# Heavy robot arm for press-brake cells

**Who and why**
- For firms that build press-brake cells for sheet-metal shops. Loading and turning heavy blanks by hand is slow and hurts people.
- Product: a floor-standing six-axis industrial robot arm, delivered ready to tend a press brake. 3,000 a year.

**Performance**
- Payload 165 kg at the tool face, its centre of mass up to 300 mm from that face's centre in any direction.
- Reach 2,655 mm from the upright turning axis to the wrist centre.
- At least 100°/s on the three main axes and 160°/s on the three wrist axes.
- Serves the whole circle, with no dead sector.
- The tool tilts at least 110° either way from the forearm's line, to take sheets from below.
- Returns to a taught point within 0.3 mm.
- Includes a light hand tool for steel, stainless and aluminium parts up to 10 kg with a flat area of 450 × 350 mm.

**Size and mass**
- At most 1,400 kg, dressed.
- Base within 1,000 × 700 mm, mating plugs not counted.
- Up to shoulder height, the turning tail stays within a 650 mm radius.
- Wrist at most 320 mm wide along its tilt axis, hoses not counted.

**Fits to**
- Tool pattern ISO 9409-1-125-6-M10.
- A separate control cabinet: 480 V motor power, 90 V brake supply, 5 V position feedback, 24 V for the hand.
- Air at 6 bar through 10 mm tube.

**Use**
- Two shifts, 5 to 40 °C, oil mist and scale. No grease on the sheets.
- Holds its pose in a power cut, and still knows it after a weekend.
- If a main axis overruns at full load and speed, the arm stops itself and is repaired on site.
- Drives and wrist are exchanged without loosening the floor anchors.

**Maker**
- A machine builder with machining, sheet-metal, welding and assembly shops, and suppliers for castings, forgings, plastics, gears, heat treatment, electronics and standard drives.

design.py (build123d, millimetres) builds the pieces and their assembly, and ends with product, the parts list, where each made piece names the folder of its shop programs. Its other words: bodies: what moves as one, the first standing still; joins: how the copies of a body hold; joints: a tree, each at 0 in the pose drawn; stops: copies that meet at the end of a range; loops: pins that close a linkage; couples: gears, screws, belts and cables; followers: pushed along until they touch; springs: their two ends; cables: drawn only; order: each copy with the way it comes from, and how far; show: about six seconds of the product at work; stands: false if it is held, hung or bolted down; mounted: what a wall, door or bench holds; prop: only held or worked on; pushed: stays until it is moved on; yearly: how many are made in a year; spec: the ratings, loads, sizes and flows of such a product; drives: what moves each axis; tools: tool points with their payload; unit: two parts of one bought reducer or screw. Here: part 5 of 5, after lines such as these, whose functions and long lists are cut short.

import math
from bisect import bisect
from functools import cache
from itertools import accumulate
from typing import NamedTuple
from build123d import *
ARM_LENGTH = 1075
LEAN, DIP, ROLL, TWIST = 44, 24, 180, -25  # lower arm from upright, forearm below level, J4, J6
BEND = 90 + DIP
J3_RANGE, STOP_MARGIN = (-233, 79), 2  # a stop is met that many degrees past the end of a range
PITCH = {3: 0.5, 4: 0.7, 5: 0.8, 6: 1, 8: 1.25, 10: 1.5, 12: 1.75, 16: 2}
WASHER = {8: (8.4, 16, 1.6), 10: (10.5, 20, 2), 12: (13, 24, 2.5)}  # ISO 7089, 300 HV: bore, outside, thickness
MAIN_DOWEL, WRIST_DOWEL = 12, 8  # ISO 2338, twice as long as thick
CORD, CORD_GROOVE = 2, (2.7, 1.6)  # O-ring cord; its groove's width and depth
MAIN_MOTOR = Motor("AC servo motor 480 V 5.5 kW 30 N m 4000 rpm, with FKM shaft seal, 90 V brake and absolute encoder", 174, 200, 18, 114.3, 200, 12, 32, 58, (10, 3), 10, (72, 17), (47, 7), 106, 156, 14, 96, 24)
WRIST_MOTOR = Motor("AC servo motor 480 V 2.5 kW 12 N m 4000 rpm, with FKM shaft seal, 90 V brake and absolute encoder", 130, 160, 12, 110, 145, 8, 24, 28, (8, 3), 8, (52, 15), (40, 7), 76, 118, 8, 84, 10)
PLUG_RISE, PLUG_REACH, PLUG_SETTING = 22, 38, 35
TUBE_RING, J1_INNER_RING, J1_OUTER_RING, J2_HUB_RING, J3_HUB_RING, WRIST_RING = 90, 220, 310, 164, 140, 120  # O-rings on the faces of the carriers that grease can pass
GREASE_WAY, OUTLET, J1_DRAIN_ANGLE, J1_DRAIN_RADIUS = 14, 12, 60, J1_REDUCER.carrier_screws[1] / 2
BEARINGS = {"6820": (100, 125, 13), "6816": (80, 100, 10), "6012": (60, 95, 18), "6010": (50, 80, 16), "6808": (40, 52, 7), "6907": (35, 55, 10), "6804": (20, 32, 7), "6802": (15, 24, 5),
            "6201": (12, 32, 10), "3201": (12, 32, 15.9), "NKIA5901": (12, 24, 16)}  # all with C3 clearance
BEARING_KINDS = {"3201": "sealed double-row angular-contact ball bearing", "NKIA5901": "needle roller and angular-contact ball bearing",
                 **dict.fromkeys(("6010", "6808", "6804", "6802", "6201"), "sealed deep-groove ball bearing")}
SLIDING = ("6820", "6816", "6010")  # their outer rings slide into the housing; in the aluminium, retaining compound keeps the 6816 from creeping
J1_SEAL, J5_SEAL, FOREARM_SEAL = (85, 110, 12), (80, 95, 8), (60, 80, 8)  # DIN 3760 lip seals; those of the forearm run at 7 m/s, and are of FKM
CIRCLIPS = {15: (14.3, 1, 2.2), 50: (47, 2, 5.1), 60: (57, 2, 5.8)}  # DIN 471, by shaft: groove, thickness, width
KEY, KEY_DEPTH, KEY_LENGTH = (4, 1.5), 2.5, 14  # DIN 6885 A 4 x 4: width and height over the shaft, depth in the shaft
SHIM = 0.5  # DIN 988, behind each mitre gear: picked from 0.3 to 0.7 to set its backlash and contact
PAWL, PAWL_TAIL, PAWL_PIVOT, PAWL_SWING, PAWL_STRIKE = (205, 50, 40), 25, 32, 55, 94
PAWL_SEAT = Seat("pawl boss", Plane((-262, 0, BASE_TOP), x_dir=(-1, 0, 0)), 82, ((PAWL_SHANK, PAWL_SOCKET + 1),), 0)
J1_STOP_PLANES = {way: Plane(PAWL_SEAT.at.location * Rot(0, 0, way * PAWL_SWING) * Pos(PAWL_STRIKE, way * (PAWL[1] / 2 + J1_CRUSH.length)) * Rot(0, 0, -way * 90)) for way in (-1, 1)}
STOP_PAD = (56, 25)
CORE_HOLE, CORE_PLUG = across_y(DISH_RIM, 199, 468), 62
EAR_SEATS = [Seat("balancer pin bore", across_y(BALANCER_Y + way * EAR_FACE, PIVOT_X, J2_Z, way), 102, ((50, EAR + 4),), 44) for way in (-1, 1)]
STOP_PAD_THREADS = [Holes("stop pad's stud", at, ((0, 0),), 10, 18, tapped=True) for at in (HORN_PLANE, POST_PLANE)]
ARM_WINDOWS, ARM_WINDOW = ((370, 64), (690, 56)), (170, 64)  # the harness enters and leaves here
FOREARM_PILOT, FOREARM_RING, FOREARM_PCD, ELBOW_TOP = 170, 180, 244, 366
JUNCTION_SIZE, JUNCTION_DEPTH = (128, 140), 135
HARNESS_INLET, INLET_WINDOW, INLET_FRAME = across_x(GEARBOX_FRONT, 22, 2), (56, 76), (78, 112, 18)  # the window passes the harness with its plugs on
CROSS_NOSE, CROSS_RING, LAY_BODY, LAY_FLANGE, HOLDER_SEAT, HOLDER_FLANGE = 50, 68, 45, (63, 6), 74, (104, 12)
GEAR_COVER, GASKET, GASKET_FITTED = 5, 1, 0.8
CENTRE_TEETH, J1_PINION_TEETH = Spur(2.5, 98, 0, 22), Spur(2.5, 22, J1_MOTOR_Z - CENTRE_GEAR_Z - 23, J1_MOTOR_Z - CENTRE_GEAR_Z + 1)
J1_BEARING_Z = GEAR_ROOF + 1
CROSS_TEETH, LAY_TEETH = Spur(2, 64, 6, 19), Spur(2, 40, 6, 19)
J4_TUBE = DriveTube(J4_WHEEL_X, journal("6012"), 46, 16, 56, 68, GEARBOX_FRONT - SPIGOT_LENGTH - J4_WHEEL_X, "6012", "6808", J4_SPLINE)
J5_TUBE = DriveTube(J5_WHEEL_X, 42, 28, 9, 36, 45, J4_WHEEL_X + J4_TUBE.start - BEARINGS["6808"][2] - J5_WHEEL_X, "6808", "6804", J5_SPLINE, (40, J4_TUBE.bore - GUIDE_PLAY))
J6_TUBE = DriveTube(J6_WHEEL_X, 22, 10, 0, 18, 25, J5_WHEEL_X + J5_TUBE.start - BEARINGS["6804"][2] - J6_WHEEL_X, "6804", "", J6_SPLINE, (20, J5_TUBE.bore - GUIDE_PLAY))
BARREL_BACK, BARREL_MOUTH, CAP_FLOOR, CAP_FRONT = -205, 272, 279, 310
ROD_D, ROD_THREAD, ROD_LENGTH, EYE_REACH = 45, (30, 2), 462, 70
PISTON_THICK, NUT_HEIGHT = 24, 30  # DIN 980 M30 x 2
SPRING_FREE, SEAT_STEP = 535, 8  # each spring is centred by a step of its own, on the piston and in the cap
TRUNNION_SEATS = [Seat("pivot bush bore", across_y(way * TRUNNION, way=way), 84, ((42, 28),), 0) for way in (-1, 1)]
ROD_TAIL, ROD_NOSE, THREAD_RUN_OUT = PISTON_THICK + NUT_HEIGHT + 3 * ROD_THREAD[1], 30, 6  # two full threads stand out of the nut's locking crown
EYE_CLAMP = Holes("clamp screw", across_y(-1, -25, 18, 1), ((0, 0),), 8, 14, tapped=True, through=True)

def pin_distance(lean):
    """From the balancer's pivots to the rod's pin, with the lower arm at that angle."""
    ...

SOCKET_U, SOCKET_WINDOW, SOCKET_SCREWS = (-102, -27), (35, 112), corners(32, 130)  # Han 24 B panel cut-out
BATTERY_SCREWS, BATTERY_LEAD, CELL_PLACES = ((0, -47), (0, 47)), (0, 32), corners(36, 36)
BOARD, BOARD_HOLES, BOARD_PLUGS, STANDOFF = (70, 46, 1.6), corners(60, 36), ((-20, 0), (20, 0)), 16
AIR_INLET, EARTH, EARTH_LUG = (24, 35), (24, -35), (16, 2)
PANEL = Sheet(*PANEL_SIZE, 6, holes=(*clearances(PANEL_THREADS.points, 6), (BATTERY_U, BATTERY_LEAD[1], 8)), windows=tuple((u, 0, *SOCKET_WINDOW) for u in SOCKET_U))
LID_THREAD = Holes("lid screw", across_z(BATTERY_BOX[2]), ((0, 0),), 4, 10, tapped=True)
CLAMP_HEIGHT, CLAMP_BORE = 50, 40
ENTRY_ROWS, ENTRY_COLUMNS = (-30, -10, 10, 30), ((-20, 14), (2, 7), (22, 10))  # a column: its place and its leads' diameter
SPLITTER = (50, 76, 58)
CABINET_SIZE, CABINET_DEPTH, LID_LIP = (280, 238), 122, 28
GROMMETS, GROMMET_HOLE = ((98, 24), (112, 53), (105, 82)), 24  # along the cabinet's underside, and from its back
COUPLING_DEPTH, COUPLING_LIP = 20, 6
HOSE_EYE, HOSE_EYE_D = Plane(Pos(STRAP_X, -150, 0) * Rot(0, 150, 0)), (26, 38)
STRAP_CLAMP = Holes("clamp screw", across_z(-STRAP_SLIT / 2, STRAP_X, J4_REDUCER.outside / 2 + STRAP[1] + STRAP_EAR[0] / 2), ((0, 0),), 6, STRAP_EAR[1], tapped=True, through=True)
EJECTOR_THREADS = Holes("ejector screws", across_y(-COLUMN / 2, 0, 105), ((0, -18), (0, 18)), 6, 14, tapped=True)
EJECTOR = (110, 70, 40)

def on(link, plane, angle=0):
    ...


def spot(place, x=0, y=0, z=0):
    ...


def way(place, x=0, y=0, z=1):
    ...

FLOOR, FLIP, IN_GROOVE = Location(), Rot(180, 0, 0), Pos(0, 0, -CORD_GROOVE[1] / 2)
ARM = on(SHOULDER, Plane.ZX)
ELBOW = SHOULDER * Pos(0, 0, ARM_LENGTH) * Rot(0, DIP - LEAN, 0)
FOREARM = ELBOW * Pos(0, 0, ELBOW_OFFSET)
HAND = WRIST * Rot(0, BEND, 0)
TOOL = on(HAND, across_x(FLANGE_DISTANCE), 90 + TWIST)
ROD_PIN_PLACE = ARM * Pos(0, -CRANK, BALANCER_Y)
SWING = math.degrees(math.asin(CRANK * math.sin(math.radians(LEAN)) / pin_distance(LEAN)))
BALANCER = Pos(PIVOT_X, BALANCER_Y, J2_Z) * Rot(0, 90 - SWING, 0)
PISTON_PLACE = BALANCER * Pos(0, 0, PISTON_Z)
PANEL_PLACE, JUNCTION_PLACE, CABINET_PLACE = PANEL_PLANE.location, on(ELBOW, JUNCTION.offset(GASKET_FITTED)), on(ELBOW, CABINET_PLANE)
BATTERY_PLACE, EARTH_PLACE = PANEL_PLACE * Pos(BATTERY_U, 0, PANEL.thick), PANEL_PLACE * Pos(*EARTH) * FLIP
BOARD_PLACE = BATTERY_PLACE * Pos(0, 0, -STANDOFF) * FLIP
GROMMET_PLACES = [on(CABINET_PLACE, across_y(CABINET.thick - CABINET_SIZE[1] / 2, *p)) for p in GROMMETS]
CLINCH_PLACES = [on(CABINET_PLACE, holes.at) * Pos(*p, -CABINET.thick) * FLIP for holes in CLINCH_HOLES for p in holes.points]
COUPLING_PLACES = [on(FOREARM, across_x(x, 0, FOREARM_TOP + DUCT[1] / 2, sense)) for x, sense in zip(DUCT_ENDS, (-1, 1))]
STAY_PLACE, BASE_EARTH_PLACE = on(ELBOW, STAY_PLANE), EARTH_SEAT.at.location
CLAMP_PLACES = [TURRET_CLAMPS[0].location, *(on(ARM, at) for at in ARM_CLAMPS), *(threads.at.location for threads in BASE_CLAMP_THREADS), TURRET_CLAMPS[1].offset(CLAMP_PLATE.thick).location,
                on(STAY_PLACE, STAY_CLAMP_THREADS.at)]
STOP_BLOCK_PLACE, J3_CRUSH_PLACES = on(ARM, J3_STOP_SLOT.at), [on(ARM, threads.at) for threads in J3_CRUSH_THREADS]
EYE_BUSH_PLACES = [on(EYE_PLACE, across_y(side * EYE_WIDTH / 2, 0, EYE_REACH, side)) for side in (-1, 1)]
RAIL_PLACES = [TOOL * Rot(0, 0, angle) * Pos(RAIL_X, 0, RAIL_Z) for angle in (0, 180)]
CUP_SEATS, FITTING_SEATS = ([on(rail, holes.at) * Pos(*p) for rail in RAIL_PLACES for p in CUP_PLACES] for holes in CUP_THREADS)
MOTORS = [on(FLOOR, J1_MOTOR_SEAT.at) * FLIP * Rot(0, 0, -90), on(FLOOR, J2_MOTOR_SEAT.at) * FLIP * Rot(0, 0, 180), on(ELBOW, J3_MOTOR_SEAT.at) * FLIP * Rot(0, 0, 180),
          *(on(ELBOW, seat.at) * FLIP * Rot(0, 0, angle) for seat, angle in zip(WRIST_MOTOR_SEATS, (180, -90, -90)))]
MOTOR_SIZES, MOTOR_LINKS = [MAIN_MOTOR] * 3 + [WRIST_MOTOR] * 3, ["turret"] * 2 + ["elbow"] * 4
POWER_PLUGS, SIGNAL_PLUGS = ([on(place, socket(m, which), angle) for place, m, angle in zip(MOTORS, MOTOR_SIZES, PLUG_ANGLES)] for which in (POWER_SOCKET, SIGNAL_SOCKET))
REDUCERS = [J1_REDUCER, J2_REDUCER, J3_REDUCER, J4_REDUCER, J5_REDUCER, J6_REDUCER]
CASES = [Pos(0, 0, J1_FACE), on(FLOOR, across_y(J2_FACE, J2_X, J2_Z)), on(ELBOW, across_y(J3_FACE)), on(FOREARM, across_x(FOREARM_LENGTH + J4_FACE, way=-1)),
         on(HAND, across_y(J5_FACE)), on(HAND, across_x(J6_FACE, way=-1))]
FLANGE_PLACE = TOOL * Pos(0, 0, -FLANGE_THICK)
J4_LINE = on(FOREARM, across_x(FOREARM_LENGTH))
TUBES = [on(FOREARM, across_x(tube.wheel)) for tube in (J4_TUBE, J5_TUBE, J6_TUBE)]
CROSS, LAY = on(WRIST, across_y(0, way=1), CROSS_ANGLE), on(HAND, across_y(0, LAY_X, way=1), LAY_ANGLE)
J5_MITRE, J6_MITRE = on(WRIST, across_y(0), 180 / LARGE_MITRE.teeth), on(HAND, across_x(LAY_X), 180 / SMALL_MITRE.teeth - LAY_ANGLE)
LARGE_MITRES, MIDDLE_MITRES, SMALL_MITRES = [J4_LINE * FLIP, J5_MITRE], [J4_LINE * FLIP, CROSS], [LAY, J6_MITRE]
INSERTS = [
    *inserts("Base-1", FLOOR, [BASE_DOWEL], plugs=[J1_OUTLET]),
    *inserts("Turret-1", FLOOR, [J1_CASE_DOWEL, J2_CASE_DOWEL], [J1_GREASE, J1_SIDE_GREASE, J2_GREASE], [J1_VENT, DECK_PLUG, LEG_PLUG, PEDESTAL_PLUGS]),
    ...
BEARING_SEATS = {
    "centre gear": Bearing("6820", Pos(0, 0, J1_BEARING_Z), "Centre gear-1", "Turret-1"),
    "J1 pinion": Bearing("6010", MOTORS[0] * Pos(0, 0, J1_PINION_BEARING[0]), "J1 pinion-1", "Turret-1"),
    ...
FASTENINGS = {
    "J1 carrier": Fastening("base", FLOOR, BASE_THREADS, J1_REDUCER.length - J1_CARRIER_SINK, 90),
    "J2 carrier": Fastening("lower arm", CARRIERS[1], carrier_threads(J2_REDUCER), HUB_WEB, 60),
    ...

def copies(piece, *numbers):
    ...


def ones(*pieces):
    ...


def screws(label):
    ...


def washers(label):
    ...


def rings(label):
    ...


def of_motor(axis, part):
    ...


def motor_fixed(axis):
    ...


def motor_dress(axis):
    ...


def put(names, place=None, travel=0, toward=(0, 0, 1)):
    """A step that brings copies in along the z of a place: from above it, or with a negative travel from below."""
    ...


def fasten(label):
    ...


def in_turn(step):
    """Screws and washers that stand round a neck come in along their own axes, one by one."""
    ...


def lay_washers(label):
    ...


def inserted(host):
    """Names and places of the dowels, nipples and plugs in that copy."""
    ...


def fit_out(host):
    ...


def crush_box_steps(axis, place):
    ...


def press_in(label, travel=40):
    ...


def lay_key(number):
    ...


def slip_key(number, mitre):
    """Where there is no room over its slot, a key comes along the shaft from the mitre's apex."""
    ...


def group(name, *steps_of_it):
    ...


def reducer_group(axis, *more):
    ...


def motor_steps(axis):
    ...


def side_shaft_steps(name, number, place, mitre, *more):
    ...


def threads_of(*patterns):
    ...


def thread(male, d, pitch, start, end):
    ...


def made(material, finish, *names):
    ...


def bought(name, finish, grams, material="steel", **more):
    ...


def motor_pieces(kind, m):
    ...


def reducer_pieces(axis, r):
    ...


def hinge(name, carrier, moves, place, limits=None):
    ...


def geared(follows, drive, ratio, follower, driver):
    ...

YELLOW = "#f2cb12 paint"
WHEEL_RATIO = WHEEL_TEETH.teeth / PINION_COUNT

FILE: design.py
BODIES = {
    "base": [*ones("Base", "J1 reducer carrier", "Cable tube", "Cable tube O-ring", "Inner base O-ring", "Outer base O-ring", "Connector panel", "Power socket", "Signal socket", "Air inlet", "Inlet nut", "Battery box", "Battery lid", "Battery board"),
             *copies("Earth lug", 1, 2), *copies("Cell", 1, 2, 3, 4), *copies("Standoff", 1, 2, 3, 4), *copies("Harness clamp", 4, 5), *copies("J1 crush box", 1, 2), "Pawl pin-1"],
    "pawl": ["Stop pawl-1"],
    "turret": [*ones("Turret", "J1 lip seal", "Core plug", "Stop pin", "Clamp plate"), *copies("Stop pad", 1, 2), *copies("Harness clamp", 1, 6), *copies("Pivot pin", 1, 2)],
    "lower arm": [*ones("Lower arm", "J2 reducer carrier", "J3 reducer carrier", "J2 hub O-ring", "J3 hub O-ring", "Rod pin", "Stop block"), *copies("J3 crush box", 1, 2), *copies("Harness clamp", 2, 3)],
    "elbow": [*ones("Elbow housing", "Forearm", "Forearm O-ring", "Bearing retainer", "Junction cover", "Junction gasket", "Cable entry", "Splitter", "Inlet frame", "Harness stay", "Cabinet bracket",
                    "Valve cabinet", "Cabinet lid", "Valve island", "Hose duct", "Hose strap"),
              "Harness clamp-7", *copies("Forearm lip seal", 1, 2), *copies("Clinch nut", 1, 2, 3, 4), *copies("Grommet", 1, 2, 3), *copies("Hose coupling", 1, 2)],
    "wrist": ones("Wrist body", "J4 reducer carrier", "J5 reducer carrier", "Pinion holder", "Cross cartridge", "Cartridge O-ring") + copies("Carrier O-ring", 1, 2),
    "hand": [*ones("Tilt housing", "Round cover", "Gear cover", "Cover gasket", "J5 lip seal", "Lay cartridge"), "J5 reducer O-ring-2"],
    "flange": [*ones("Tool flange", "J6 reducer carrier", "Gripper adapter", "Dowel", "Gripper column", "Gripper beam", "Ejector", "Workpiece"), *copies("Gripper rail", 1, 2),
               *copies("Suction cup", 1, 2, 3, 4), *copies("Hose fitting", 1, 2, 3, 4)],
    "barrel": [*ones("Balancer barrel", "Balancer cap", "Rod guide", "Rod wiper", "Rear cover", "Outer spring", "Middle spring", "Inner spring"), *copies("Pivot bush", 1, 2)],
    "rod": ones("Balancer rod", "Piston", "Rod nut", "Rod end") + copies("Eye bush", 1, 2),
    **{f"J{k} rotor": [of_motor(k, "motor rotor"), f"J{k} input gear-1" if k in (2, 3) else f"J{k} pinion-1"] for k in range(1, 7)},
    "J1 input": ones("J1 input gear", "Centre gear"),
    "J4 tube": ones("J4 tube", "J4 wheel", "Key", "Circlip 60"),
    "J5 tube": ["J5 tube-1", "J5 wheel-1", "J5 guide ring-1", "Key-2"],
    "J6 tube": ["J6 tube-1", "J6 wheel-1", "J6 guide ring-1", "Key-3"],
    "J4 shaft": ["J4 input gear-1"],
    "J5 shaft": [*ones("J5 pinion shaft", "Large mitre gear", "Large shim"), "Key-4"],
    "J6 shaft": [*ones("J6 pinion shaft", "Middle mitre gear", "Shim", "Circlip 15"), "Key-5"],
    "J5 input": ["J5 input gear-1", "Large mitre gear-2", "Large shim-2", "Key-10"],
    "cross shaft": ["Side shaft-1", "Middle mitre gear-2", "Shim-2", "Cross gear-1", *copies("Key", 6, 7)],
    "lay shaft": ["Side shaft-2", "Small mitre gear-1", "Shim-3", "Lay gear-1", *copies("Key", 8, 9)],
    "J6 input": ["J6 input gear-1", "Small mitre gear-2", "Shim-4", "Key-11"],
}
for axis, link in enumerate(("turret", "turret", "elbow", "elbow", "hand", "hand"), 1):
    BODIES[link] += ones(f"J{axis} reducer case", f"J{axis} reducer O-ring")
    BODIES[MOTOR_LINKS[axis - 1]] += motor_fixed(axis) + motor_dress(axis)
for label, fastening in FASTENINGS.items():
    BODIES[fastening.body] += screws(label) + washers(label)
BEARING_FITS = [(one_ring, mate) for label, b in BEARING_SEATS.items() for one_ring, mate in zip(rings(label), (b.shaft, b.housing))]
INSERT_FITS = [(name, host) for host in dict.fromkeys(insert.host for insert in INSERTS) for name, _ in inserted(host)]
for name, mate in (*BEARING_FITS, *INSERT_FITS, ("Circlip 50-1", "J1 pinion-1")):
    next(members for members in BODIES.values() if mate in members).append(name)

PRESS_FITS = [
    *(fit for fit in BEARING_FITS if fit[0] not in ones(*(f"Bearing {size} outer ring" for size in SLIDING))), *(fit for fit in INSERT_FITS if fit[0].startswith("Dowel")),
    ("J1 lip seal-1", "Turret-1"), ("Forearm lip seal-1", "Forearm-1"), ("Forearm lip seal-2", "Forearm-1"), ("J5 lip seal-1", "Tilt housing-1"), ("Rod wiper-1", "Rod guide-1"),
    *((f"J{k} wheel-1", f"J{k} tube-1") for k in (4, 5, 6)), *((f"J{k} guide ring-1", f"J{k} tube-1") for k in (5, 6)), ("Cross gear-1", "Side shaft-1"), ("Lay gear-1", "Side shaft-2"),
    ("Large mitre gear-1", "J5 pinion shaft-1"), ("Large mitre gear-2", "J5 input gear-1"), ("Middle mitre gear-1", "J6 pinion shaft-1"), ("Middle mitre gear-2", "Side shaft-1"),
    ("Small mitre gear-1", "Side shaft-2"), ("Small mitre gear-2", "J6 input gear-1"), ("Pawl pin-1", "Base-1"), ("Stop pin-1", "Turret-1"), ("Dowel-1", "Tool flange-1"),
    *((f"Pivot bush-{k}", "Balancer barrel-1") for k in (1, 2)), *((f"Eye bush-{k}", "Rod end-1") for k in (1, 2)),
    *((f"Clinch nut-{k}", "Valve cabinet-1") for k in (1, 2, 3, 4)), *((f"Standoff-{k}", "Connector panel-1") for k in (1, 2, 3, 4)),  # they clinch the sheet into an undercut
    ("Cable entry-1", "Junction cover-1"), ("Core plug-1", "Turret-1"), *((f"Grommet-{k}", "Valve cabinet-1") for k in (1, 2, 3)),  # rubber lips and ribs hold them
    *((f"Hose coupling-{k}", "Hose duct-1") for k in (1, 2)),  # barbed
    *((f"{plug} plug-{k}", of_motor(k, "motor frame")) for plug in ("Power", "Encoder") for k in range(1, 7)),  # they latch, and come off by hand
]

J4_DOWEL_STEP, J5_DOWEL_STEP, J5_OUTLET_STEP = fit_out("Wrist body-1")
# the cables are drawn in as the links go together, before their split clamps are screwed shut
ORDER = [
    group("base", put("Base-1"), put(copies("Harness clamp", 4, 5), FLOOR, -140), fasten("clamp 4"), fasten("clamp 5"), put("Earth lug-2", FLOOR, -20), fasten("base earth")),
    put("@base"), *fit_out("Base-1"), *crush_box_steps(1, FLOOR), put("Stop pawl-1", FLOOR, 50), put("Pawl pin-1", FLOOR, 90),
    # both rows of J1 screws are driven from above: turret and reducer lift off a base that stays anchored
    reducer_group(1, put(ones("Cable tube O-ring", "Inner base O-ring", "Outer base O-ring"), FLOOR, -20), put("Cable tube-1", FLOOR, -200), fasten("cable tube")),
    put("@J1 reducer", FLOOR, 100), fasten("J1 carrier"), put("Centre gear-1", FLOOR, 110), fasten("centre gear"), press_in("centre gear", -70),  # the bearing is warmed, and drops on
    group("turret", put("Turret-1"), put("J1 lip seal-1", FLOOR, -110), *fit_out("Turret-1"), put("Stop pin-1", FLOOR, -60)),
    put("@turret", FLOOR, 180), fasten("J1 case"), put("Clamp plate-1", CLAMP_PLACES[5], 20), fasten("clamp plate"), put("Harness clamp-6", CLAMP_PLACES[5], 30), fasten("clamp 6"), *motor_steps(1),
    put("Core plug-1", CORE_HOLE.location, 20), *(put(f"Stop pad-{k}", holes.at.location, 20) for k, holes in enumerate(STOP_PAD_THREADS, 1)), put("Harness clamp-1", FLOOR, 30), fasten("clamp 1"),
    reducer_group(2, put("J2 hub O-ring-1", CASES[1], -20)), put("@J2 reducer", CASES[1], -180), fasten("J2 case"),
    group("arm", put("Lower arm-1"), *fit_out("Lower arm-1"), put("Stop block-1", STOP_BLOCK_PLACE, 30), fasten("stop block"), *crush_box_steps(3, STOP_BLOCK_PLACE),
          put(copies("Harness clamp", 2, 3), ARM, 30), fasten("clamp 2"), fasten("clamp 3")),
    put("@arm", ARM, 120), fasten("J2 carrier"), *motor_steps(2),
    group("elbow", put("Elbow housing-1"), *fit_out("Elbow housing-1"),
          reducer_group(3, put("J3 hub O-ring-1", CASES[2], -20)), put("@J3 reducer", CASES[2], -210), fasten("J3 case"), put("Splitter-1", JUNCTION_PLACE, 150), fasten("splitter"), put("Inlet frame-1", J4_LINE, 20), fasten("inlet frame")),
    put("@elbow", ARM, -80), fasten("J3 carrier"), *motor_steps(3),
    group("forearm", put("Forearm-1"), *fit_out("Forearm-1"), put("Forearm lip seal-1", J4_LINE, -40), put("Forearm lip seal-2", J4_LINE, 70),
          # on the bench each wheel is pressed on against its own tube's free end, so that no ball carries the force
          group("tubes", put("J4 tube-1"), put("Circlip 60-1", J4_LINE, -50), press_in("J4 tube", 50), put("Bearing retainer-1", J4_LINE, -30), lay_key(1),
                group("J4 wheel", put("J4 wheel-1"), press_in("J5 tube")), put("@J4 wheel", J4_LINE, -40),
                group("J5 tube", put("J5 tube-1"), put("J5 guide ring-1", J4_LINE, 15), lay_key(2)), put("@J5 tube", J4_LINE, 790), group("J5 wheel", put("J5 wheel-1"), press_in("J6 tube")), put("@J5 wheel", J4_LINE, -40),
                group("J6 tube", put("J6 tube-1"), put("J6 guide ring-1", J4_LINE, 15)), put("@J6 tube", J4_LINE, 810), lay_key(3), put("J6 wheel-1", J4_LINE, -40)),
          put("@tubes", J4_LINE, -730), fasten("retainer") | {"travel": 90}),
    put("Forearm O-ring-1", J4_LINE, 20), put("@forearm", J4_LINE, 110), *in_turn(lay_washers("forearm")), *in_turn(fasten("forearm")), *motor_steps(6), *motor_steps(5), *motor_steps(4),
    # the wrist slides onto the three splines as one unit, and is changed as one: the tubes lie within 0.8 of the axis, and the pilot noses catch them from 1.5
    group("wrist", put("Wrist body-1"), J4_DOWEL_STEP, J5_OUTLET_STEP,
          group("pinions", put("Pinion holder-1"), press_in("J5 rear"), press_in("J5 front"), put("J5 pinion shaft-1", J4_LINE, -200), put("Large shim-1", J4_LINE, 30), lay_key(4),
                put("Large mitre gear-1", J4_LINE, 30), press_in("J6 front"), put("J6 pinion shaft-1", J4_LINE, -390), put("Shim-1", J4_LINE, 30),
                slip_key(5, MIDDLE_MITRES[0]), put("Middle mitre gear-1", J4_LINE, 30),
                press_in("J6 rear"), put("Circlip 15-1", J4_LINE, -40)),
          put("@pinions", J4_LINE, -230), fasten("pinion holder"), reducer_group(4, put("Carrier O-ring-1", CASES[3], -20)), put("@J4 reducer", J4_LINE, -210), *in_turn(lay_washers("J4 carrier")), fasten("J4 carrier"),
          put("Hose strap-1", J4_LINE, -70), fasten("strap"),
          put("Cartridge O-ring-1", CROSS, 10), put("Tilt housing-1", HAND, 200, (1, 0, 0)), *fit_out("Tilt housing-1"), J5_DOWEL_STEP, put("J5 lip seal-1", CROSS, 60),
          *side_shaft_steps("cross", 1, CROSS, "Middle mitre gear-2", press_in("support")),
          reducer_group(5, put("J5 reducer O-ring-2", CASES[4], 30), put("Carrier O-ring-2", CASES[4], -30), put("Large shim-2", CASES[4], -30), slip_key(10, J5_MITRE), put("Large mitre gear-2", CASES[4], -30)),
          put("@J5 reducer", CASES[4], 90), fasten("J5 carrier"), put("Round cover-1", CASES[4], 50), lay_washers("J5 case"), fasten("J5 case"), *fit_out("Round cover-1"),
          *side_shaft_steps("lay", 2, LAY, "Small mitre gear-1"), put("Cover gasket-1", LAY, 20), put("Gear cover-1", LAY, 20), fasten("gear cover"), *fit_out("Gear cover-1"),
          reducer_group(6, put("Shim-4", CASES[5], 30), lay_key(11), put("Small mitre gear-2", CASES[5], 30)), put("@J6 reducer", TOOL, 70), fasten("J6 case"),
          group("flange", put("Tool flange-1"), *fit_out("Tool flange-1")), put("@flange", TOOL, 20), fasten("J6 carrier")),
    put("@wrist", J4_LINE, 150), *in_turn(fasten("J4 case")),
    # the spring pack is closed in a press; the balancer is pinned with the arm upright, its piston jacked from the rear cover's threads
    group("balancer",
          group("spring pack", put("Balancer rod-1"), put("Piston-1", BALANCER, -90), put("Rod nut-1", BALANCER, -45), put(ones("Outer spring", "Middle spring", "Inner spring"), BALANCER, 500),
                group("cap", put("Balancer cap-1"), put("Rod guide-1", BALANCER, 100), fasten("rod guide"), put("Rod wiper-1", BALANCER, 15), *fit_out("Rod guide-1")), put("@cap", BALANCER, 260),
                group("eye", put("Rod end-1"), *(put(f"Eye bush-{k}", place, 20) for k, place in enumerate(EYE_BUSH_PLACES, 1))), put("@eye", BALANCER, 40), fasten("rod end")),
          put("Balancer barrel-1"), *(put(f"Pivot bush-{k}", on(BALANCER, seat.at), 30) for k, seat in enumerate(TRUNNION_SEATS, 1)),
          put("@spring pack", BALANCER, 400), fasten("balancer cap"), put("Rear cover-1", BALANCER, -20), fasten("rear cover")),
    put("@balancer", BALANCER, -350, (1, 0, 0)),
    *(step for k, seat in enumerate(EAR_SEATS, 1) for step in (group(f"pin {k}", put(f"Pivot pin-{k}"), *fit_out(f"Pivot pin-{k}")), put(f"@pin {k}", seat.at.location, 100), fasten(f"pivot pin {k}"))),
    put("Rod pin-1", ARM, 140), fasten("rod pin"), *fit_out("Rod pin-1"),
    put("Harness stay-1", STAY_PLACE, 20), fasten("stay"), put("Harness clamp-7", CLAMP_PLACES[6], 30), fasten("clamp 7"),
    group("panel", put("Connector panel-1"), put(copies("Standoff", 1, 2, 3, 4), PANEL_PLACE, 20), put(ones("Power socket", "Signal socket"), PANEL_PLACE, 30), fasten("sockets"),
          put("Air inlet-1", PANEL_PLACE, 30), put("Inlet nut-1", PANEL_PLACE, -30), put("Earth lug-1", EARTH_PLACE, 20), fasten("earth"), put("Battery box-1", PANEL_PLACE, 20), fasten("battery box"),
          put("Battery board-1", BOARD_PLACE, 20), fasten("board")),
    put("@panel", PANEL_PLACE, 40), fasten("panel"), put(copies("Cell", 1, 2, 3, 4), PANEL_PLACE, 70), put("Battery lid-1", PANEL_PLACE, 20), fasten("battery lid"),
    put("Junction gasket-1", JUNCTION_PLACE, 20), put("Junction cover-1", JUNCTION_PLACE, 20), fasten("junction cover"), put("Cable entry-1", JUNCTION_PLACE, 20),
    group("cabinet", put("Valve cabinet-1"), *(put(f"Clinch nut-{k}", place, 10) for k, place in enumerate(CLINCH_PLACES, 1))),
    put("Cabinet bracket-1", ELBOW, 200), fasten("bracket"), put("@cabinet", CABINET_PLACE, 150), fasten("cabinet"), put(copies("Grommet", 1, 2, 3), GROMMET_PLACES[0], 8),
    put("Valve island-1", CABINET_PLACE, 140), fasten("valve island"), put("Cabinet lid-1", CABINET_PLACE, 40), fasten("cabinet lid 1"), fasten("cabinet lid 2"),
    put("Hose duct-1", FOREARM, 40), fasten("duct"), *(put(f"Hose coupling-{k}", place, COUPLING_DEPTH + 2) for k, place in enumerate(COUPLING_PLACES, 1)),
    put("Dowel-1", TOOL, 25),
    group("column", put("Gripper column-1"), put("Gripper adapter-1", TOOL, -20), fasten("column")), put("@column", TOOL, 30), fasten("adapter"),
    put("Ejector-1", on(TOOL, EJECTOR_THREADS.at), 20), fasten("ejector"),
    group("beam", put("Gripper beam-1"), *(step for k, rail in enumerate(RAIL_PLACES, 1) for step in (put(f"Gripper rail-{k}", rail, 20, (1, 0, 0)), fasten(f"rail {k}"))),
          put(copies("Suction cup", 1, 2, 3, 4), TOOL, 20), put(copies("Hose fitting", 1, 2, 3, 4), TOOL, -20)),
    put("@beam", TOOL, 20), fasten("beam"), put("Workpiece-1", TOOL, 30),
]


# ---------------------------------------------------------------- cables and hoses
class Via(NamedTuple):
    body: str
    at: Vector
    heading: Vector | None


def via(body, place, x, y, z, heading=None):
    return Via(body, Vector(spot(place, x, y, z)), Vector(way(place, *heading)) if heading else None)

def headed(points):
    """Points without a heading take that of the arc through their neighbours."""
    def heading(k):
        back, ahead = points[k].at - points[k - 1].at, points[k + 1].at - points[k].at
        return (back / back.length ** 2 + ahead / ahead.length ** 2).normalized()
    return [p if p.heading is not None else p._replace(heading=heading(k)) for k, p in enumerate(points)]


def lane(route, u, v):
    """The way of one lead of a bundle, beside the bundle's middle."""
    side, points = Vector(0, 1, 0), []
    for p in headed(route):
        side = (side - p.heading * side.dot(p.heading)).normalized()
        points.append(p._replace(at=p.at + side * u + p.heading.cross(side) * v))
    return points


def cable(d, *points, finish="black rubber"):
    return {"d": d, "finish": finish, "through": [[p.body, [round(v, 2) for v in p.at], [round(v, 4) for v in p.heading]] for p in headed(points)]}


AHEAD, BACK, UP, DOWN = (1, 0, 0), (-1, 0, 0), (0, 0, 1), (0, 0, -1)
POWER_LEAD, SIGNAL_LEAD, AIR_LEAD = (d for _, d in ENTRY_COLUMNS)
AIR_TUBE, HOSE, EARTH_LEAD = "#2a62c9 plastic", "#b5232b plastic", "#7fb428 plastic"


def from_socket(which, v):
    return via("base", PANEL_PLACE, SOCKET_U[which], v, PANEL.thick - 20, DOWN)


def through_clamp(number, u, v):
    return [via("base", CLAMP_PLACES[number], u, along, CLAMP_HEIGHT / 2 + v, (0, 1, 0)) for along in (-15, 15)]


def up_the_tube(x, y, height, u, v):
    """Then through the turret's clamp, which takes the twist of J1 off the plugs."""
    return (via("base", FLOOR, x - 115, y - 32, height), via("base", FLOOR, x, y, 185, UP), via("turret", FLOOR, x, y, 395, UP),
            *(via("turret", CLAMP_PLACES[5], u, along, CLAMP_HEIGHT / 2 + v, (0, 1, 0)) for along in (-15, 15)))


def into_plug(place):
    return place * Pos(PLUG_REACH, 0, PLUG_RISE), 0, 0, 0, BACK


def from_splitter(column, row):
    u, v = ENTRY_COLUMNS[column][0], ENTRY_ROWS[row]
    return (via("elbow", JUNCTION_PLACE, 0.8 * u - 2, 0.95 * v, SPLITTER[2] - JUNCTION_DEPTH - GASKET_FITTED, UP), via("elbow", JUNCTION_PLACE, u, v, -6, UP), via("elbow", JUNCTION_PLACE, u, v, 10, UP))


def round_elbow(*points):
    return [via("elbow", ELBOW, *p) for p in points]


def round_turret(*points):
    return [via("turret", FLOOR, *p) for p in points]


def valve_port(number, v, sense):
    """Through a grommet to the valve island (sense 1), or the other way."""
    u, height = GROMMETS[number]
    return [via("elbow", CABINET_PLACE, u, -CABINET_SIZE[1] / 2 - 5, height, (0, sense, 0)), via("elbow", CABINET_PLACE, u, v + 40 - u, height, (0, sense, 0)),
            via("elbow", CABINET_PLACE, 40, v, height, (-sense, 0, 0))][::sense]


HARNESS = [
    *through_clamp(3, 0, 0), via("base", FLOOR, -110, 0, 92), via("base", FLOOR, 0, 15, 185, UP), via("turret", FLOOR, 0, 15, 395, UP),
    *round_turret((10, 42, 452), (42, 100, 466), (90, 165, 422)), *(via("turret", CLAMP_PLACES[0], 0, y, CLAMP_HEIGHT / 2, (0, 1, 0)) for y in (-15, 15)),
    *round_turret((160, 390, 465)), via("lower arm", ARM, 0, 0, 420), *(via("lower arm", CLAMP_PLACES[1], 0, y, CLAMP_HEIGHT / 2, (0, -1, 0)) for y in (15, -15)),
    via("lower arm", ARM, *ARM_WINDOWS[0], 302, (1, 0, -0.6)), via("lower arm", ARM, 530, 60, 240, AHEAD), via("lower arm", ARM, *ARM_WINDOWS[1], 300, (1, 0, 0.6)),
    *(via("lower arm", CLAMP_PLACES[2], 0, y, CLAMP_HEIGHT / 2, (0, -1, 0)) for y in (15, -15)), via("lower arm", ARM, ARM_LENGTH - 90, 10, 385),
    *round_elbow((0, 400, 0), (310, 472, 98)), *(via("elbow", CLAMP_PLACES[6], 0, y, CLAMP_HEIGHT / 2, (0, -1, 0)) for y in (15, -15)),
    *round_elbow((415, 130, 100)), *(via("elbow", on(ELBOW, HARNESS_INLET), 0, 0, z, DOWN) for z in (INLET_FRAME[2], -53)),
]
EJECTOR_PLACE = on(TOOL, EJECTOR_THREADS.at)
CABLES = [
    # arm harness: power and brakes of J3 to J6; their encoders and the hand's signals; air
    cable(20, from_socket(0, -8), *lane(HARNESS, -8.5, 0)),
    cable(12, from_socket(1, -8), *lane(HARNESS, 8, 7)),
    cable(AIR_LEAD, via("base", PANEL_PLACE, *AIR_INLET, PANEL.thick - 22, DOWN), *lane(HARNESS, 8, -7), finish=AIR_TUBE),
    # J1 and J2
    cable(POWER_LEAD, from_socket(0, 14), *through_clamp(4, -7, -7), *up_the_tube(-18, -16, 100, -7, 5),
          *round_turret((-62, -34, 620, (-1, -0.25, 0)), (-116, -52, 566, (-0.1, -0.1, -1)), (-120, -108, 512, (0, -1, 0)), (-121, -161, 566, UP)), via("turret", *into_plug(POWER_PLUGS[0]))),
    cable(SIGNAL_LEAD, from_socket(1, 14), *through_clamp(4, 7, -6), *up_the_tube(-28, 0, 118, -9, -8),
          *round_turret((-68, -18, 630, (-1, -0.2, 0)), (-134, -44, 565, (-0.1, -0.2, -1)), (-136, -92, 516, (0, -1, 0))), via("turret", *into_plug(SIGNAL_PLUGS[0]))),
    cable(POWER_LEAD, from_socket(0, 32), *through_clamp(4, -5, 8), *up_the_tube(18, -16, 78, 8, -4),
          *round_turret((60, -34, 618, (1, -0.45, 0)), (114, -74, 564, (0.3, -0.5, -1)), (152, -145, 508), (225, -172, 522)), via("turret", *into_plug(POWER_PLUGS[1]))),
    cable(SIGNAL_LEAD, from_socket(1, 30), *through_clamp(4, 8, 6), *up_the_tube(2, -28, 88, 7, 10),
          *round_turret((48, -42, 606, (1, -0.3, 0)), (92, -70, 548, (0.3, -0.5, -1)), (138, -160, 520), (210, -186, 534)), via("turret", *into_plug(SIGNAL_PLUGS[1]))),
    # J3 to J6
    cable(POWER_LEAD, *from_splitter(0, 0), *round_elbow((118, -168, -85)), via("elbow", *into_plug(POWER_PLUGS[2]))),
    cable(SIGNAL_LEAD, *from_splitter(1, 0), *round_elbow((115, -155, -102)), via("elbow", *into_plug(SIGNAL_PLUGS[2]))),
    cable(POWER_LEAD, *from_splitter(0, 1), *round_elbow((148, -190, 90, (-0.1, 0, 1)), (122, -190, 300, (-0.1, 0, 1)), (115, -110, 395), (112, 12, 398)), via("elbow", *into_plug(POWER_PLUGS[3]))),
    cable(SIGNAL_LEAD, *from_splitter(1, 1), *round_elbow((168, -190, 90, (-0.1, 0, 1)), (134, -190, 300, (-0.2, 0, 1)), (100, -110, 392), (94, 0, 396)), via("elbow", *into_plug(SIGNAL_PLUGS[3]))),
    cable(POWER_LEAD, *from_splitter(0, 2), *round_elbow((148, -170, 95, (-0.1, 0, 1)), (128, -170, 240)), via("elbow", *into_plug(POWER_PLUGS[4]))),
    cable(SIGNAL_LEAD, *from_splitter(1, 2), *round_elbow((166, -165, 95, (-0.2, 0, 1)), (112, -156, 235)), via("elbow", *into_plug(SIGNAL_PLUGS[4]))),
    cable(POWER_LEAD, *from_splitter(0, 3), *round_elbow((134, -156, 80)), via("elbow", *into_plug(POWER_PLUGS[5]))),
    cable(SIGNAL_LEAD, *from_splitter(1, 3), *round_elbow((140, -144, 72)), via("elbow", *into_plug(SIGNAL_PLUGS[5]))),
    # hand: air and 24 V to the valves; one sleeve with air and the vacuum switch's cores to the ejector; vacuum to the cups
    cable(AIR_LEAD, *from_splitter(2, 1), *round_elbow((160, -205, 5)), *valve_port(0, -25, 1), finish=AIR_TUBE),
    cable(AIR_LEAD, *from_splitter(2, 0), *round_elbow((168, -225, -10)), *valve_port(1, 0, 1)),
    cable(20, *valve_port(2, -10, -1), *round_elbow((170, -271, 8), (256, -207, 52), (290, -165, 180), (312, -92, 296)), via("elbow", COUPLING_PLACES[0], 0, 0, COUPLING_LIP, (0.3, 0, -1)), finish=HOSE),
    cable(20, *(via("elbow", place, 0, 0, -COUPLING_DEPTH, heading) for place, heading in zip(COUPLING_PLACES, (DOWN, UP))), finish=HOSE),
    cable(22, via("elbow", COUPLING_PLACES[1], -10, 0, COUPLING_LIP, (-0.8, 0.25, 1)), via("elbow", on(FOREARM, HOSE_EYE), 0, 0, 0, UP), *(via("elbow", FLOOR, *p) for p in ((2076, -175, 994), (2245, -180, 885))),
          via("flange", FLOOR, 2342, -175, 1270, (-0.4, 0.05, 1)), via("flange", EJECTOR_PLACE, -20, -EJECTOR[1] / 2, 28, (0, 1, -0.6))),
    *(cable(8, via("flange", EJECTOR_PLACE, side * EJECTOR[0] / 2, -20, height, (side, -0.3, 0)), via("flange", seat, 0, 0, 18, DOWN), finish="black plastic")
      for seat, side, height in zip(FITTING_SEATS, (1, 1, -1, -1), (10, 30, 30, 10))),
    # encoder back-up: cells to board, board to the signal socket; protective earth
    cable(4, via("base", BATTERY_PLACE, *BATTERY_LEAD, 0, DOWN), via("base", BATTERY_PLACE, *BATTERY_LEAD, -24, DOWN), via("base", BOARD_PLACE, -10, -16, 27), via("base", BOARD_PLACE, *BOARD_PLUGS[0], BOARD[2], DOWN)),
    cable(4, via("base", BOARD_PLACE, *BOARD_PLUGS[1], BOARD[2], UP), via("base", FLOOR, -375, 40, 125), from_socket(1, -32)._replace(heading=Vector(BACK))),
    cable(4, from_socket(0, -40), via("base", FLOOR, -385, -50, 152), via("base", EARTH_PLACE, -EARTH_LUG[0], 0, EARTH_LUG[1], DOWN), finish=EARTH_LEAD),
    cable(4, from_socket(0, -48), *(via("base", FLOOR, *p) for p in ((-360, -60, 150), (-335, 30, 122), (-280, 66, 112), (-200, 80, 116))),
          via("base", BASE_EARTH_PLACE, -EARTH_LUG[0], 0, EARTH_LUG[1], DOWN), finish=EARTH_LEAD),
]

product = {
    "name": "Six-axis industrial robot, 165 kg",
    "yearly": 3000,
    "pieces": {
        **made("cast iron", "dark grey paint", "Base"),
        **made("ductile iron", YELLOW, "Turret", "Lower arm", "Balancer barrel", "Balancer cap"),
        **made("ductile iron", "cast iron", "Piston", "Cable tube"),
        **made("aluminium A356", YELLOW, "Elbow housing", "Forearm", "Wrist body", "Tilt housing", "Round cover"),
        **made("rubber NBR", "black rubber", "Cover gasket", "Junction gasket"),
        **made("case-hardening steel 16MnCr5", "steel", "Centre gear", "J1 pinion", "J4 pinion", "J5 pinion", "J6 pinion", "J4 wheel", "J5 wheel", "J6 wheel", "Cross gear", "Lay gear"),
        **made("case-hardening steel 16MnCr5", "steel", "Large mitre gear", "Middle mitre gear", "Small mitre gear"),
        **made("steel C45", "steel", "J4 tube", "J5 tube", "J6 tube", "Pinion holder", "Cross cartridge", "Lay cartridge"),
        **made("steel C45", "blackened steel", "Stop pawl"),
        **made("mild steel S235", "steel", "Bearing retainer"),
        **made("alloy steel 42CrMo4", "steel", "J5 pinion shaft", "J6 pinion shaft", "Side shaft"),
        **made("alloy steel 42CrMo4", "blackened steel", "Tool flange", "Pivot pin", "Rod pin", "Stop pin", "Pawl pin"),
        "Balancer rod": {"folder": "balancer_rod", "material": "alloy steel 42CrMo4", "finish": "chrome",
                         "threads": [thread(True, *ROD_THREAD, -ROD_TAIL, 4 - PISTON_THICK), thread(True, *ROD_THREAD, ROD_LENGTH + 4, ROD_LENGTH + ROD_NOSE)]},
        **made("phosphor bronze", "bronze", "Rod guide", "Pivot bush", "Eye bush", "J5 guide ring", "J6 guide ring"),
        **made("spring steel", "blackened steel", "Outer spring", "Middle spring", "Inner spring"),
        **made("PC-ABS", "#d01f32 plastic", "Main encoder cap", "Wrist encoder cap"),
        **made("mild steel S235", YELLOW, "Gear cover", "Rear cover", "Stop block", "J3 crush box", "Cabinet bracket", "Harness stay"),
        **made("steel DC01", YELLOW, "Junction cover", "Clamp plate", "Valve cabinet", "Cabinet lid"),
        **made("mild steel S235", "dark grey paint", "Connector panel", "J1 crush box"),
        **made("aluminium 6063-T6", "aluminium", "Hose duct"),
        **made("aluminium 6061-T6", "aluminium", "Gripper beam"),
        **made("aluminium 6061-T6", "dark grey paint", "Gripper adapter", "Gripper column"),
        **made("aluminium 6061-T6", "#a01828 paint", "Gripper rail"),
        **made("FR4", "green plastic", "Battery board"),
        "Workpiece": {"bought": "bent sheet-steel channel", "material": "galvanised steel DX51D", "finish": "zinc steel", "prop": True},
        **motor_pieces("Main", MAIN_MOTOR),
        **motor_pieces("Wrist", WRIST_MOTOR),
        **{name: piece for axis, r in enumerate(REDUCERS, 1) for name, piece in reducer_pieces(axis, r).items()},
        **{f"Bearing {size} {which} ring": {"bought": "{} {} C3, {} x {} x {}".format(BEARING_KINDS.get(size, "deep-groove ball bearing"), size, *sizes), "finish": "steel", "material": "bearing steel 100Cr6"}
           for size, sizes in BEARINGS.items() for which in ("inner", "outer")},
        **{f"{name} lip seal": bought("DIN 3760 A shaft seal {} x {} x {}".format(*sizes), "black rubber", sizes[1] / 2, f"rubber {compound}")
           for name, sizes, compound in (("J1", J1_SEAL, "NBR"), ("Forearm", FOREARM_SEAL, "FKM"), ("J5", J5_SEAL, "NBR"))},
        **{"Screw M{}x{}".format(*f.size): {"bought": "ISO4762 M{}x{}".format(*f.size), "finish": "blackened steel"} for f in FASTENINGS.values()},
        **{f"{name} O-ring": {"bought": f"ORING {bore}x{CORD}", "material": "rubber NBR"}
           for name, bore in (("Cable tube", TUBE_RING), ("Inner base", J1_INNER_RING), ("Outer base", J1_OUTER_RING), ("J2 hub", J2_HUB_RING), ("J3 hub", J3_HUB_RING),
                              ("Carrier", WRIST_RING), ("Forearm", FOREARM_RING), ("Cartridge", CROSS_RING))},
        **{f"Washer M{d}": {"bought": f"ISO7089 M{d}", "finish": "blackened steel"} for d in WASHER},
        **{f"Dowel {d}x{2 * d}": {"bought": f"ISO2338 {d}x{2 * d}"} for d in (MAIN_DOWEL, WRIST_DOWEL)},
        **{f"Circlip {d}": bought(f"DIN 471 circlip {d} x {thick}", "blackened steel", d * thick * width / 45, "spring steel", flexible=True) for d, (_, thick, width) in CIRCLIPS.items()},
        "Clinch nut": {"bought": "CLINCH M4"},
        "Earth lug": bought("ring terminal M6 for 4 mm2, with contact washer", "copper", 4, "copper"),
        "Key": bought(f"DIN 6885 A parallel key 4 x 4 x {KEY_LENGTH}", "steel", 2),
        "Shim": bought(f"DIN 988 shim washer 12 x 18 x {SHIM}", "steel", 0.5),
        "Large shim": bought(f"DIN 988 shim washer 35 x 45 x {SHIM}", "steel", 2),
        "Dowel": {"bought": "ISO2338 10x20"},
        "Standoff": {"bought": f"STANDOFF M3x{STANDOFF}"},
        "Rod nut": bought("DIN 980 lock nut M30 x 2", "zinc steel", 220, threads=[thread(False, *ROD_THREAD, 0, NUT_HEIGHT)]),
        "Rod end": bought("hydraulic rod end with clamping slit, bore 42 H7, M30 x 2", YELLOW, 1200, threads=[thread(False, *ROD_THREAD, THREAD_RUN_OUT, ROD_NOSE + 3), *threads_of(EYE_CLAMP)]),
        "Rod wiper": bought("metal-cased rod wiper 45 x 55 x 7", "black rubber", 15, "rubber NBR"),
        "Stop pad": bought("solid polyurethane buffer {} x {}, 95 Shore A, with M10 stud".format(*STOP_PAD), "black rubber", 110, "TPU", threads=[thread(True, 10, PITCH[10], 0, -16)]),
        "Grease nipple": bought("DIN 71412 A grease nipple M8", "zinc steel", 5, threads=[thread(True, 8, PITCH[8], 0, -6)]),
        "Drain plug": bought("sealing screw plug M8 x 8", "blackened steel", 2, threads=[thread(True, 8, PITCH[8], 0, -8)]),
        "Outlet plug": bought(f"sealing screw plug M{OUTLET} x {OUTLET}", "blackened steel", 8, threads=[thread(True, OUTLET, PITCH[OUTLET], 0, -OUTLET)]),
        "Harness clamp": bought("DIN 3015 split clamp block with rubber insert, 40 mm", "black plastic", 60, "PA6"),
        "Power plug": bought("keyed angled motor plug, 3 + PE + 2 brake poles, 630 V 46 A", "black plastic", 110, "PA6"),
        "Encoder plug": bought("keyed angled encoder plug, 10 poles", "black plastic", 35, "PA6"),
        "Power socket": bought("heavy-duty modular panel connector, size 24 B, 690 V: 18 poles of 46 A, 12 of 10 A, and PE", "aluminium", 380, "aluminium"),
        "Signal socket": bought("heavy-duty panel connector, size 24 B, 64 poles of 10 A", "aluminium", 320, "aluminium"),
        "Air inlet": bought("push-in bulkhead fitting for 10 mm tube, M16 x 1", "brass", 35, "brass", threads=[thread(True, 16, 1, 0, -20)]),
        "Inlet nut": bought("bulkhead nut M16 x 1", "brass", 8, "brass", threads=[thread(False, 16, 1, 0, 5)]),
        "Battery box": bought("battery holder for 4 D cells, 6 V", "black plastic", 120, "ABS", threads=threads_of(LID_THREAD)),
        "Battery lid": bought("contact lid of the 4 D battery holder", "black plastic", 20, "ABS"),
        "Cell": bought("alkaline D cell LR20 1.5 V", "zinc steel", 140),
        "Cable entry": bought("split push-in cable entry plate with strain relief, 12 ways", "black rubber", 70, "rubber NBR"),
        "Grommet": bought("membrane grommet for a 24 mm hole, leads of 7 to 21 mm", "black rubber", 3, "rubber NBR"),
        "Core plug": bought("blanking plug for a 62 mm hole", "black rubber", 45, "rubber NBR"),
        "Hose coupling": bought("multi-coupling for air and 4 poles, 24 V", "black plastic", 70, "PA6"),
        "Hose strap": bought("slit clamping strap with a guide eye for 22 mm hose", "black plastic", 80, "PA6", threads=threads_of(STRAP_CLAMP)),
        "Splitter": bought("overmoulded breakout of the arm harness, with mounting foot", "grey plastic", 220, "PA6"),
        "Inlet frame": bought("split cable entry frame with gasket and strain-relief grommet, 40 mm", "black plastic", 110, "PA6"),
        "Valve island": bought("valve island with four solenoid valves, 24 V 4 W", "aluminium", 1500, "aluminium"),
        "Ejector": bought("vacuum ejector with vacuum switch, 24 V", "#1c4fa8 plastic", 450, "aluminium"),
        "Suction cup": bought("bellows suction cup 70 mm, M12 stem", "black rubber", 60, "rubber NBR", threads=[thread(True, 12, PITCH[12], 0, -12)]),
        "Hose fitting": bought("push-in fitting for 8 mm tube, M12", "brass", 18, "brass", threads=[thread(True, 12, PITCH[12], 0, -9)]),
    },
    "bodies": BODIES,
    "joins": [*([a, b, "press"] for a, b in PRESS_FITS), ["Rod end-1", "Balancer rod-1", "clamp"], ["Hose strap-1", "J4 reducer case-1", "clamp"], ["Bearing 6816 outer ring-1", "Tilt housing-1", "glue"],
              *(["Workpiece-1", cup, "rests"] for cup in copies("Suction cup", 1, 2, 3, 4))],  # vacuum holds it, with 900 N against its weight of 52 N
    # In its fenced cell the controller also keeps the links off each other and the floor, and J4 and J6 within the reach of the gripper's hose
    "joints": [
        hinge("J1", "base", "turret", CASES[0], [-185, 185]),
        hinge("J2", "turret", "lower arm", CASES[1] * FLIP, [-60 - LEAN, 76 - LEAN]),
        hinge("J3", "lower arm", "elbow", CASES[2] * FLIP, [end + LEAN - DIP for end in J3_RANGE]),
        hinge("J4", "elbow", "wrist", CASES[3] * FLIP, [-360 - ROLL, 360 - ROLL]),
        hinge("J5", "wrist", "hand", CASES[4] * FLIP, [-125 - BEND, 125 - BEND]),
        hinge("J6", "hand", "flange", FLANGE_PLACE, [-360 - TWIST, 360 - TWIST]),
        *(hinge(f"J{k} rotor", link, f"J{k} rotor", place) for k, (link, place) in enumerate(zip(MOTOR_LINKS, MOTORS), 1)),
        hinge("J1 input", "turret", "J1 input", Pos(0, 0, J1_BEARING_Z) * FLIP),
        hinge("J4 tube", "elbow", "J4 tube", TUBES[0] * Pos(0, 0, J4_TUBE.shoulder)),
        hinge("J5 tube", "wrist", "J5 tube", TUBES[1] * Pos(0, 0, J5_TUBE.shoulder)),
        hinge("J6 tube", "wrist", "J6 tube", TUBES[2] * Pos(0, 0, J6_TUBE.shoulder)),
        hinge("J4 shaft", "elbow", "J4 shaft", CASES[3] * FLIP),
        hinge("J5 shaft", "wrist", "J5 shaft", BEARING_SEATS["J5 rear"].place),
        hinge("J6 shaft", "wrist", "J6 shaft", BEARING_SEATS["J6 rear"].place),
        hinge("J5 input", "wrist", "J5 input", CASES[4] * FLIP),
        hinge("cross shaft", "wrist", "cross shaft", BEARING_SEATS["cross inner"].place),
        hinge("lay shaft", "hand", "lay shaft", BEARING_SEATS["lay inner"].place),
        hinge("J6 input", "hand", "J6 input", FLANGE_PLACE),
        hinge("pawl", "base", "pawl", PAWL_SEAT.at.location, [-PAWL_SWING, PAWL_SWING]),
        hinge("balancer swing", "turret", "barrel", on(BALANCER, Plane.ZX), [SWING - 21, SWING + 21]),
        {"name": "balancer stroke", "type": "slide", "on": "barrel", "moves": "rod", "at": spot(BALANCER, z=CAP_FLOOR), "axis": way(BALANCER),
         "range": [pin_distance(0) - pin_distance(LEAN), pin_distance(76) - pin_distance(LEAN)]},
    ],
    "stops": [{"joint": "pawl", "at": side * PAWL_SWING, "between": ["Stop pawl-1", f"J1 crush box-{k}"]} for k, side in enumerate(J1_STOP_PLANES, 1)],
    "followers": [{"joint": "pawl", "between": ["Stop pawl-1", "Stop pin-1"], "pushed": True}],
    "loops": [{"between": ["rod", "lower arm"], "at": spot(ROD_PIN_PLACE), "axis": [0, 1, 0]}],
    "springs": [{"copy": spring, "from": ["rod", spot(PISTON_PLACE, z=k * SEAT_STEP)], "to": ["barrel", spot(BALANCER, z=CAP_FLOOR + k * SEAT_STEP)]}
                for k, spring in enumerate(ones("Outer spring", "Middle spring", "Inner spring"))],
    "couples": [
        *(geared(shaft, f"J{k}", sense * r.ratio, f"J{k} input gear-1", f"J{k} reducer {output}-1") | {"unit": True} for k, (r, (shaft, sense, output)) in enumerate(zip(REDUCERS, (
            ("J1 input", 1, "carrier"), ("J2 rotor", 1, "carrier"), ("J3 rotor", -1, "carrier"), ("J4 shaft", 1, "carrier"), ("J5 input", -1, "case"), ("J6 input", 1, "carrier"))), 1)),
        geared("J1 rotor", "J1 input", -CENTRE_TEETH.teeth / J1_PINION_TEETH.teeth, "J1 pinion-1", "Centre gear-1"),
        # the wrist is coupled: the J5 motor also turns with J4, and the J6 motor with J4 and J5
        *(geared(f"J{k} rotor", f"J{k} tube", -WHEEL_RATIO, f"J{k} pinion-1", f"J{k} wheel-1") for k in (4, 5, 6)),
        *(geared(f"J{k} tube", f"J{k} shaft", 1, f"J{k} tube-1", shaft) for k, shaft in enumerate(ones("J4 input gear", "J5 pinion shaft", "J6 pinion shaft"), 4)),  # sliding splines
        geared("J5 shaft", "J5 input", -1, "Large mitre gear-1", "Large mitre gear-2"),
        geared("lay shaft", "J6 input", -1, "Small mitre gear-1", "Small mitre gear-2"),
        geared("cross shaft", "lay shaft", -LAY_TEETH.teeth / CROSS_TEETH.teeth, "Cross gear-1", "Lay gear-1"),
        geared("J6 shaft", "cross shaft", 1, "Middle mitre gear-1", "Middle mitre gear-2"),
    ],
    # torques are the reducers' ratings, estimated; the balancer takes 2600 N m off J2 at 40 degrees and 5100 at 76; J6 turns with J4 as well as J5
    "drives": [{"joint": f"J{k}", "by": [of_motor(k, "motor stator"), of_motor(k, "motor rotor")], "rated": rated, "peak": peak, "speed": speed, "brake": True, **more}
               for k, (rated, peak, speed, more) in enumerate(((3900, 9800, 130, {}), (4900, 12250, 115, {}), (3700, 9300, 125, {}), (1000, 2500, 180, {}),
                                                               (1000, 2500, 180, {"with": "J4"}), (600, 1500, 260, {"with": "J5"})), 1)],
    "tools": [{"on": "Tool flange-1", "at": spot(TOOL), "payload_kg": 165}],
    # Rails, all from the controller's cabinet through the two panel sockets:
    #   motors    480 V three-phase from six servo amplifiers, against 390 V of back-EMF at full speed; J1 to J3 18 A, 45 A peak, on 4 mm2; J4 to J6 9 A, 24 A peak, on 2.5 mm2
    #   brakes    90 V DC, 0.4 A each, from the cabinet's brake output; two cores in each motor's power lead
    #   encoders  5 V, 0.3 A each, from the amplifiers' serial inputs; with the cabinet off, 6 V from the four cells through the battery board's fuse and diode
    #   hand      24 V, 1 A, from the cabinet's I/O: four outputs to the valve island, one input from the ejector's vacuum switch; air at 6 bar
    # J1 and J2 have a power and an encoder lead each; J3 to J6 and the hand share the arm harness as far as the splitter.
    # Each rail is fused in the cabinet. Protective earth runs from the power socket to an earth screw in the base and one in the panel, and in each power lead to its motor.
    # The two-channel stop circuit is in the cabinet: it opens the amplifiers' contactors and drops the brake rail, so all six brakes close.
    "cables": CABLES,
    "order": ORDER,
    "show": [
        {"move": {"J2": -26, "J3": 18, "J5": -11.25}, "seconds": 1},
        {"move": {"J1": -70, "J2": -45, "J3": 15, "J5": -22.5, "J6": 90}, "seconds": 1.3},
        {"move": {"J1": -70, "J2": -14, "J3": 10, "J4": -180, "J5": -45, "J6": 180}, "seconds": 1.6},
        {"move": {"J1": -20, "J2": -70, "J3": 30, "J4": 0, "J5": -45, "J6": 0}, "seconds": 1.6},
        {"move": {"J1": 0, "J2": 0, "J3": 0, "J5": 0}, "seconds": 1.3},
    ],
    "stands": False,
    "mounted": ["Base-1"],
    "spec": {"grams": 1195000,
             "mates": [["Tool flange-1", "PCD 125"]],
             "loads": [{"on": "Tool flange-1", "newtons": 1620, "way": [0, 0, -1], "at": spot(TOOL)}],
             # the ways to the cups carry vacuum, 0.8 bar below the air round them
             "flows": [{"of": "air", "bar": 0.8, "in": spot(fitting, z=14), "out": spot(cup, z=10), "bore": 5} for fitting, cup in zip((FITTING_SEATS[k] for k in (1, 0, 3, 2)), CUP_SEATS)]},
}
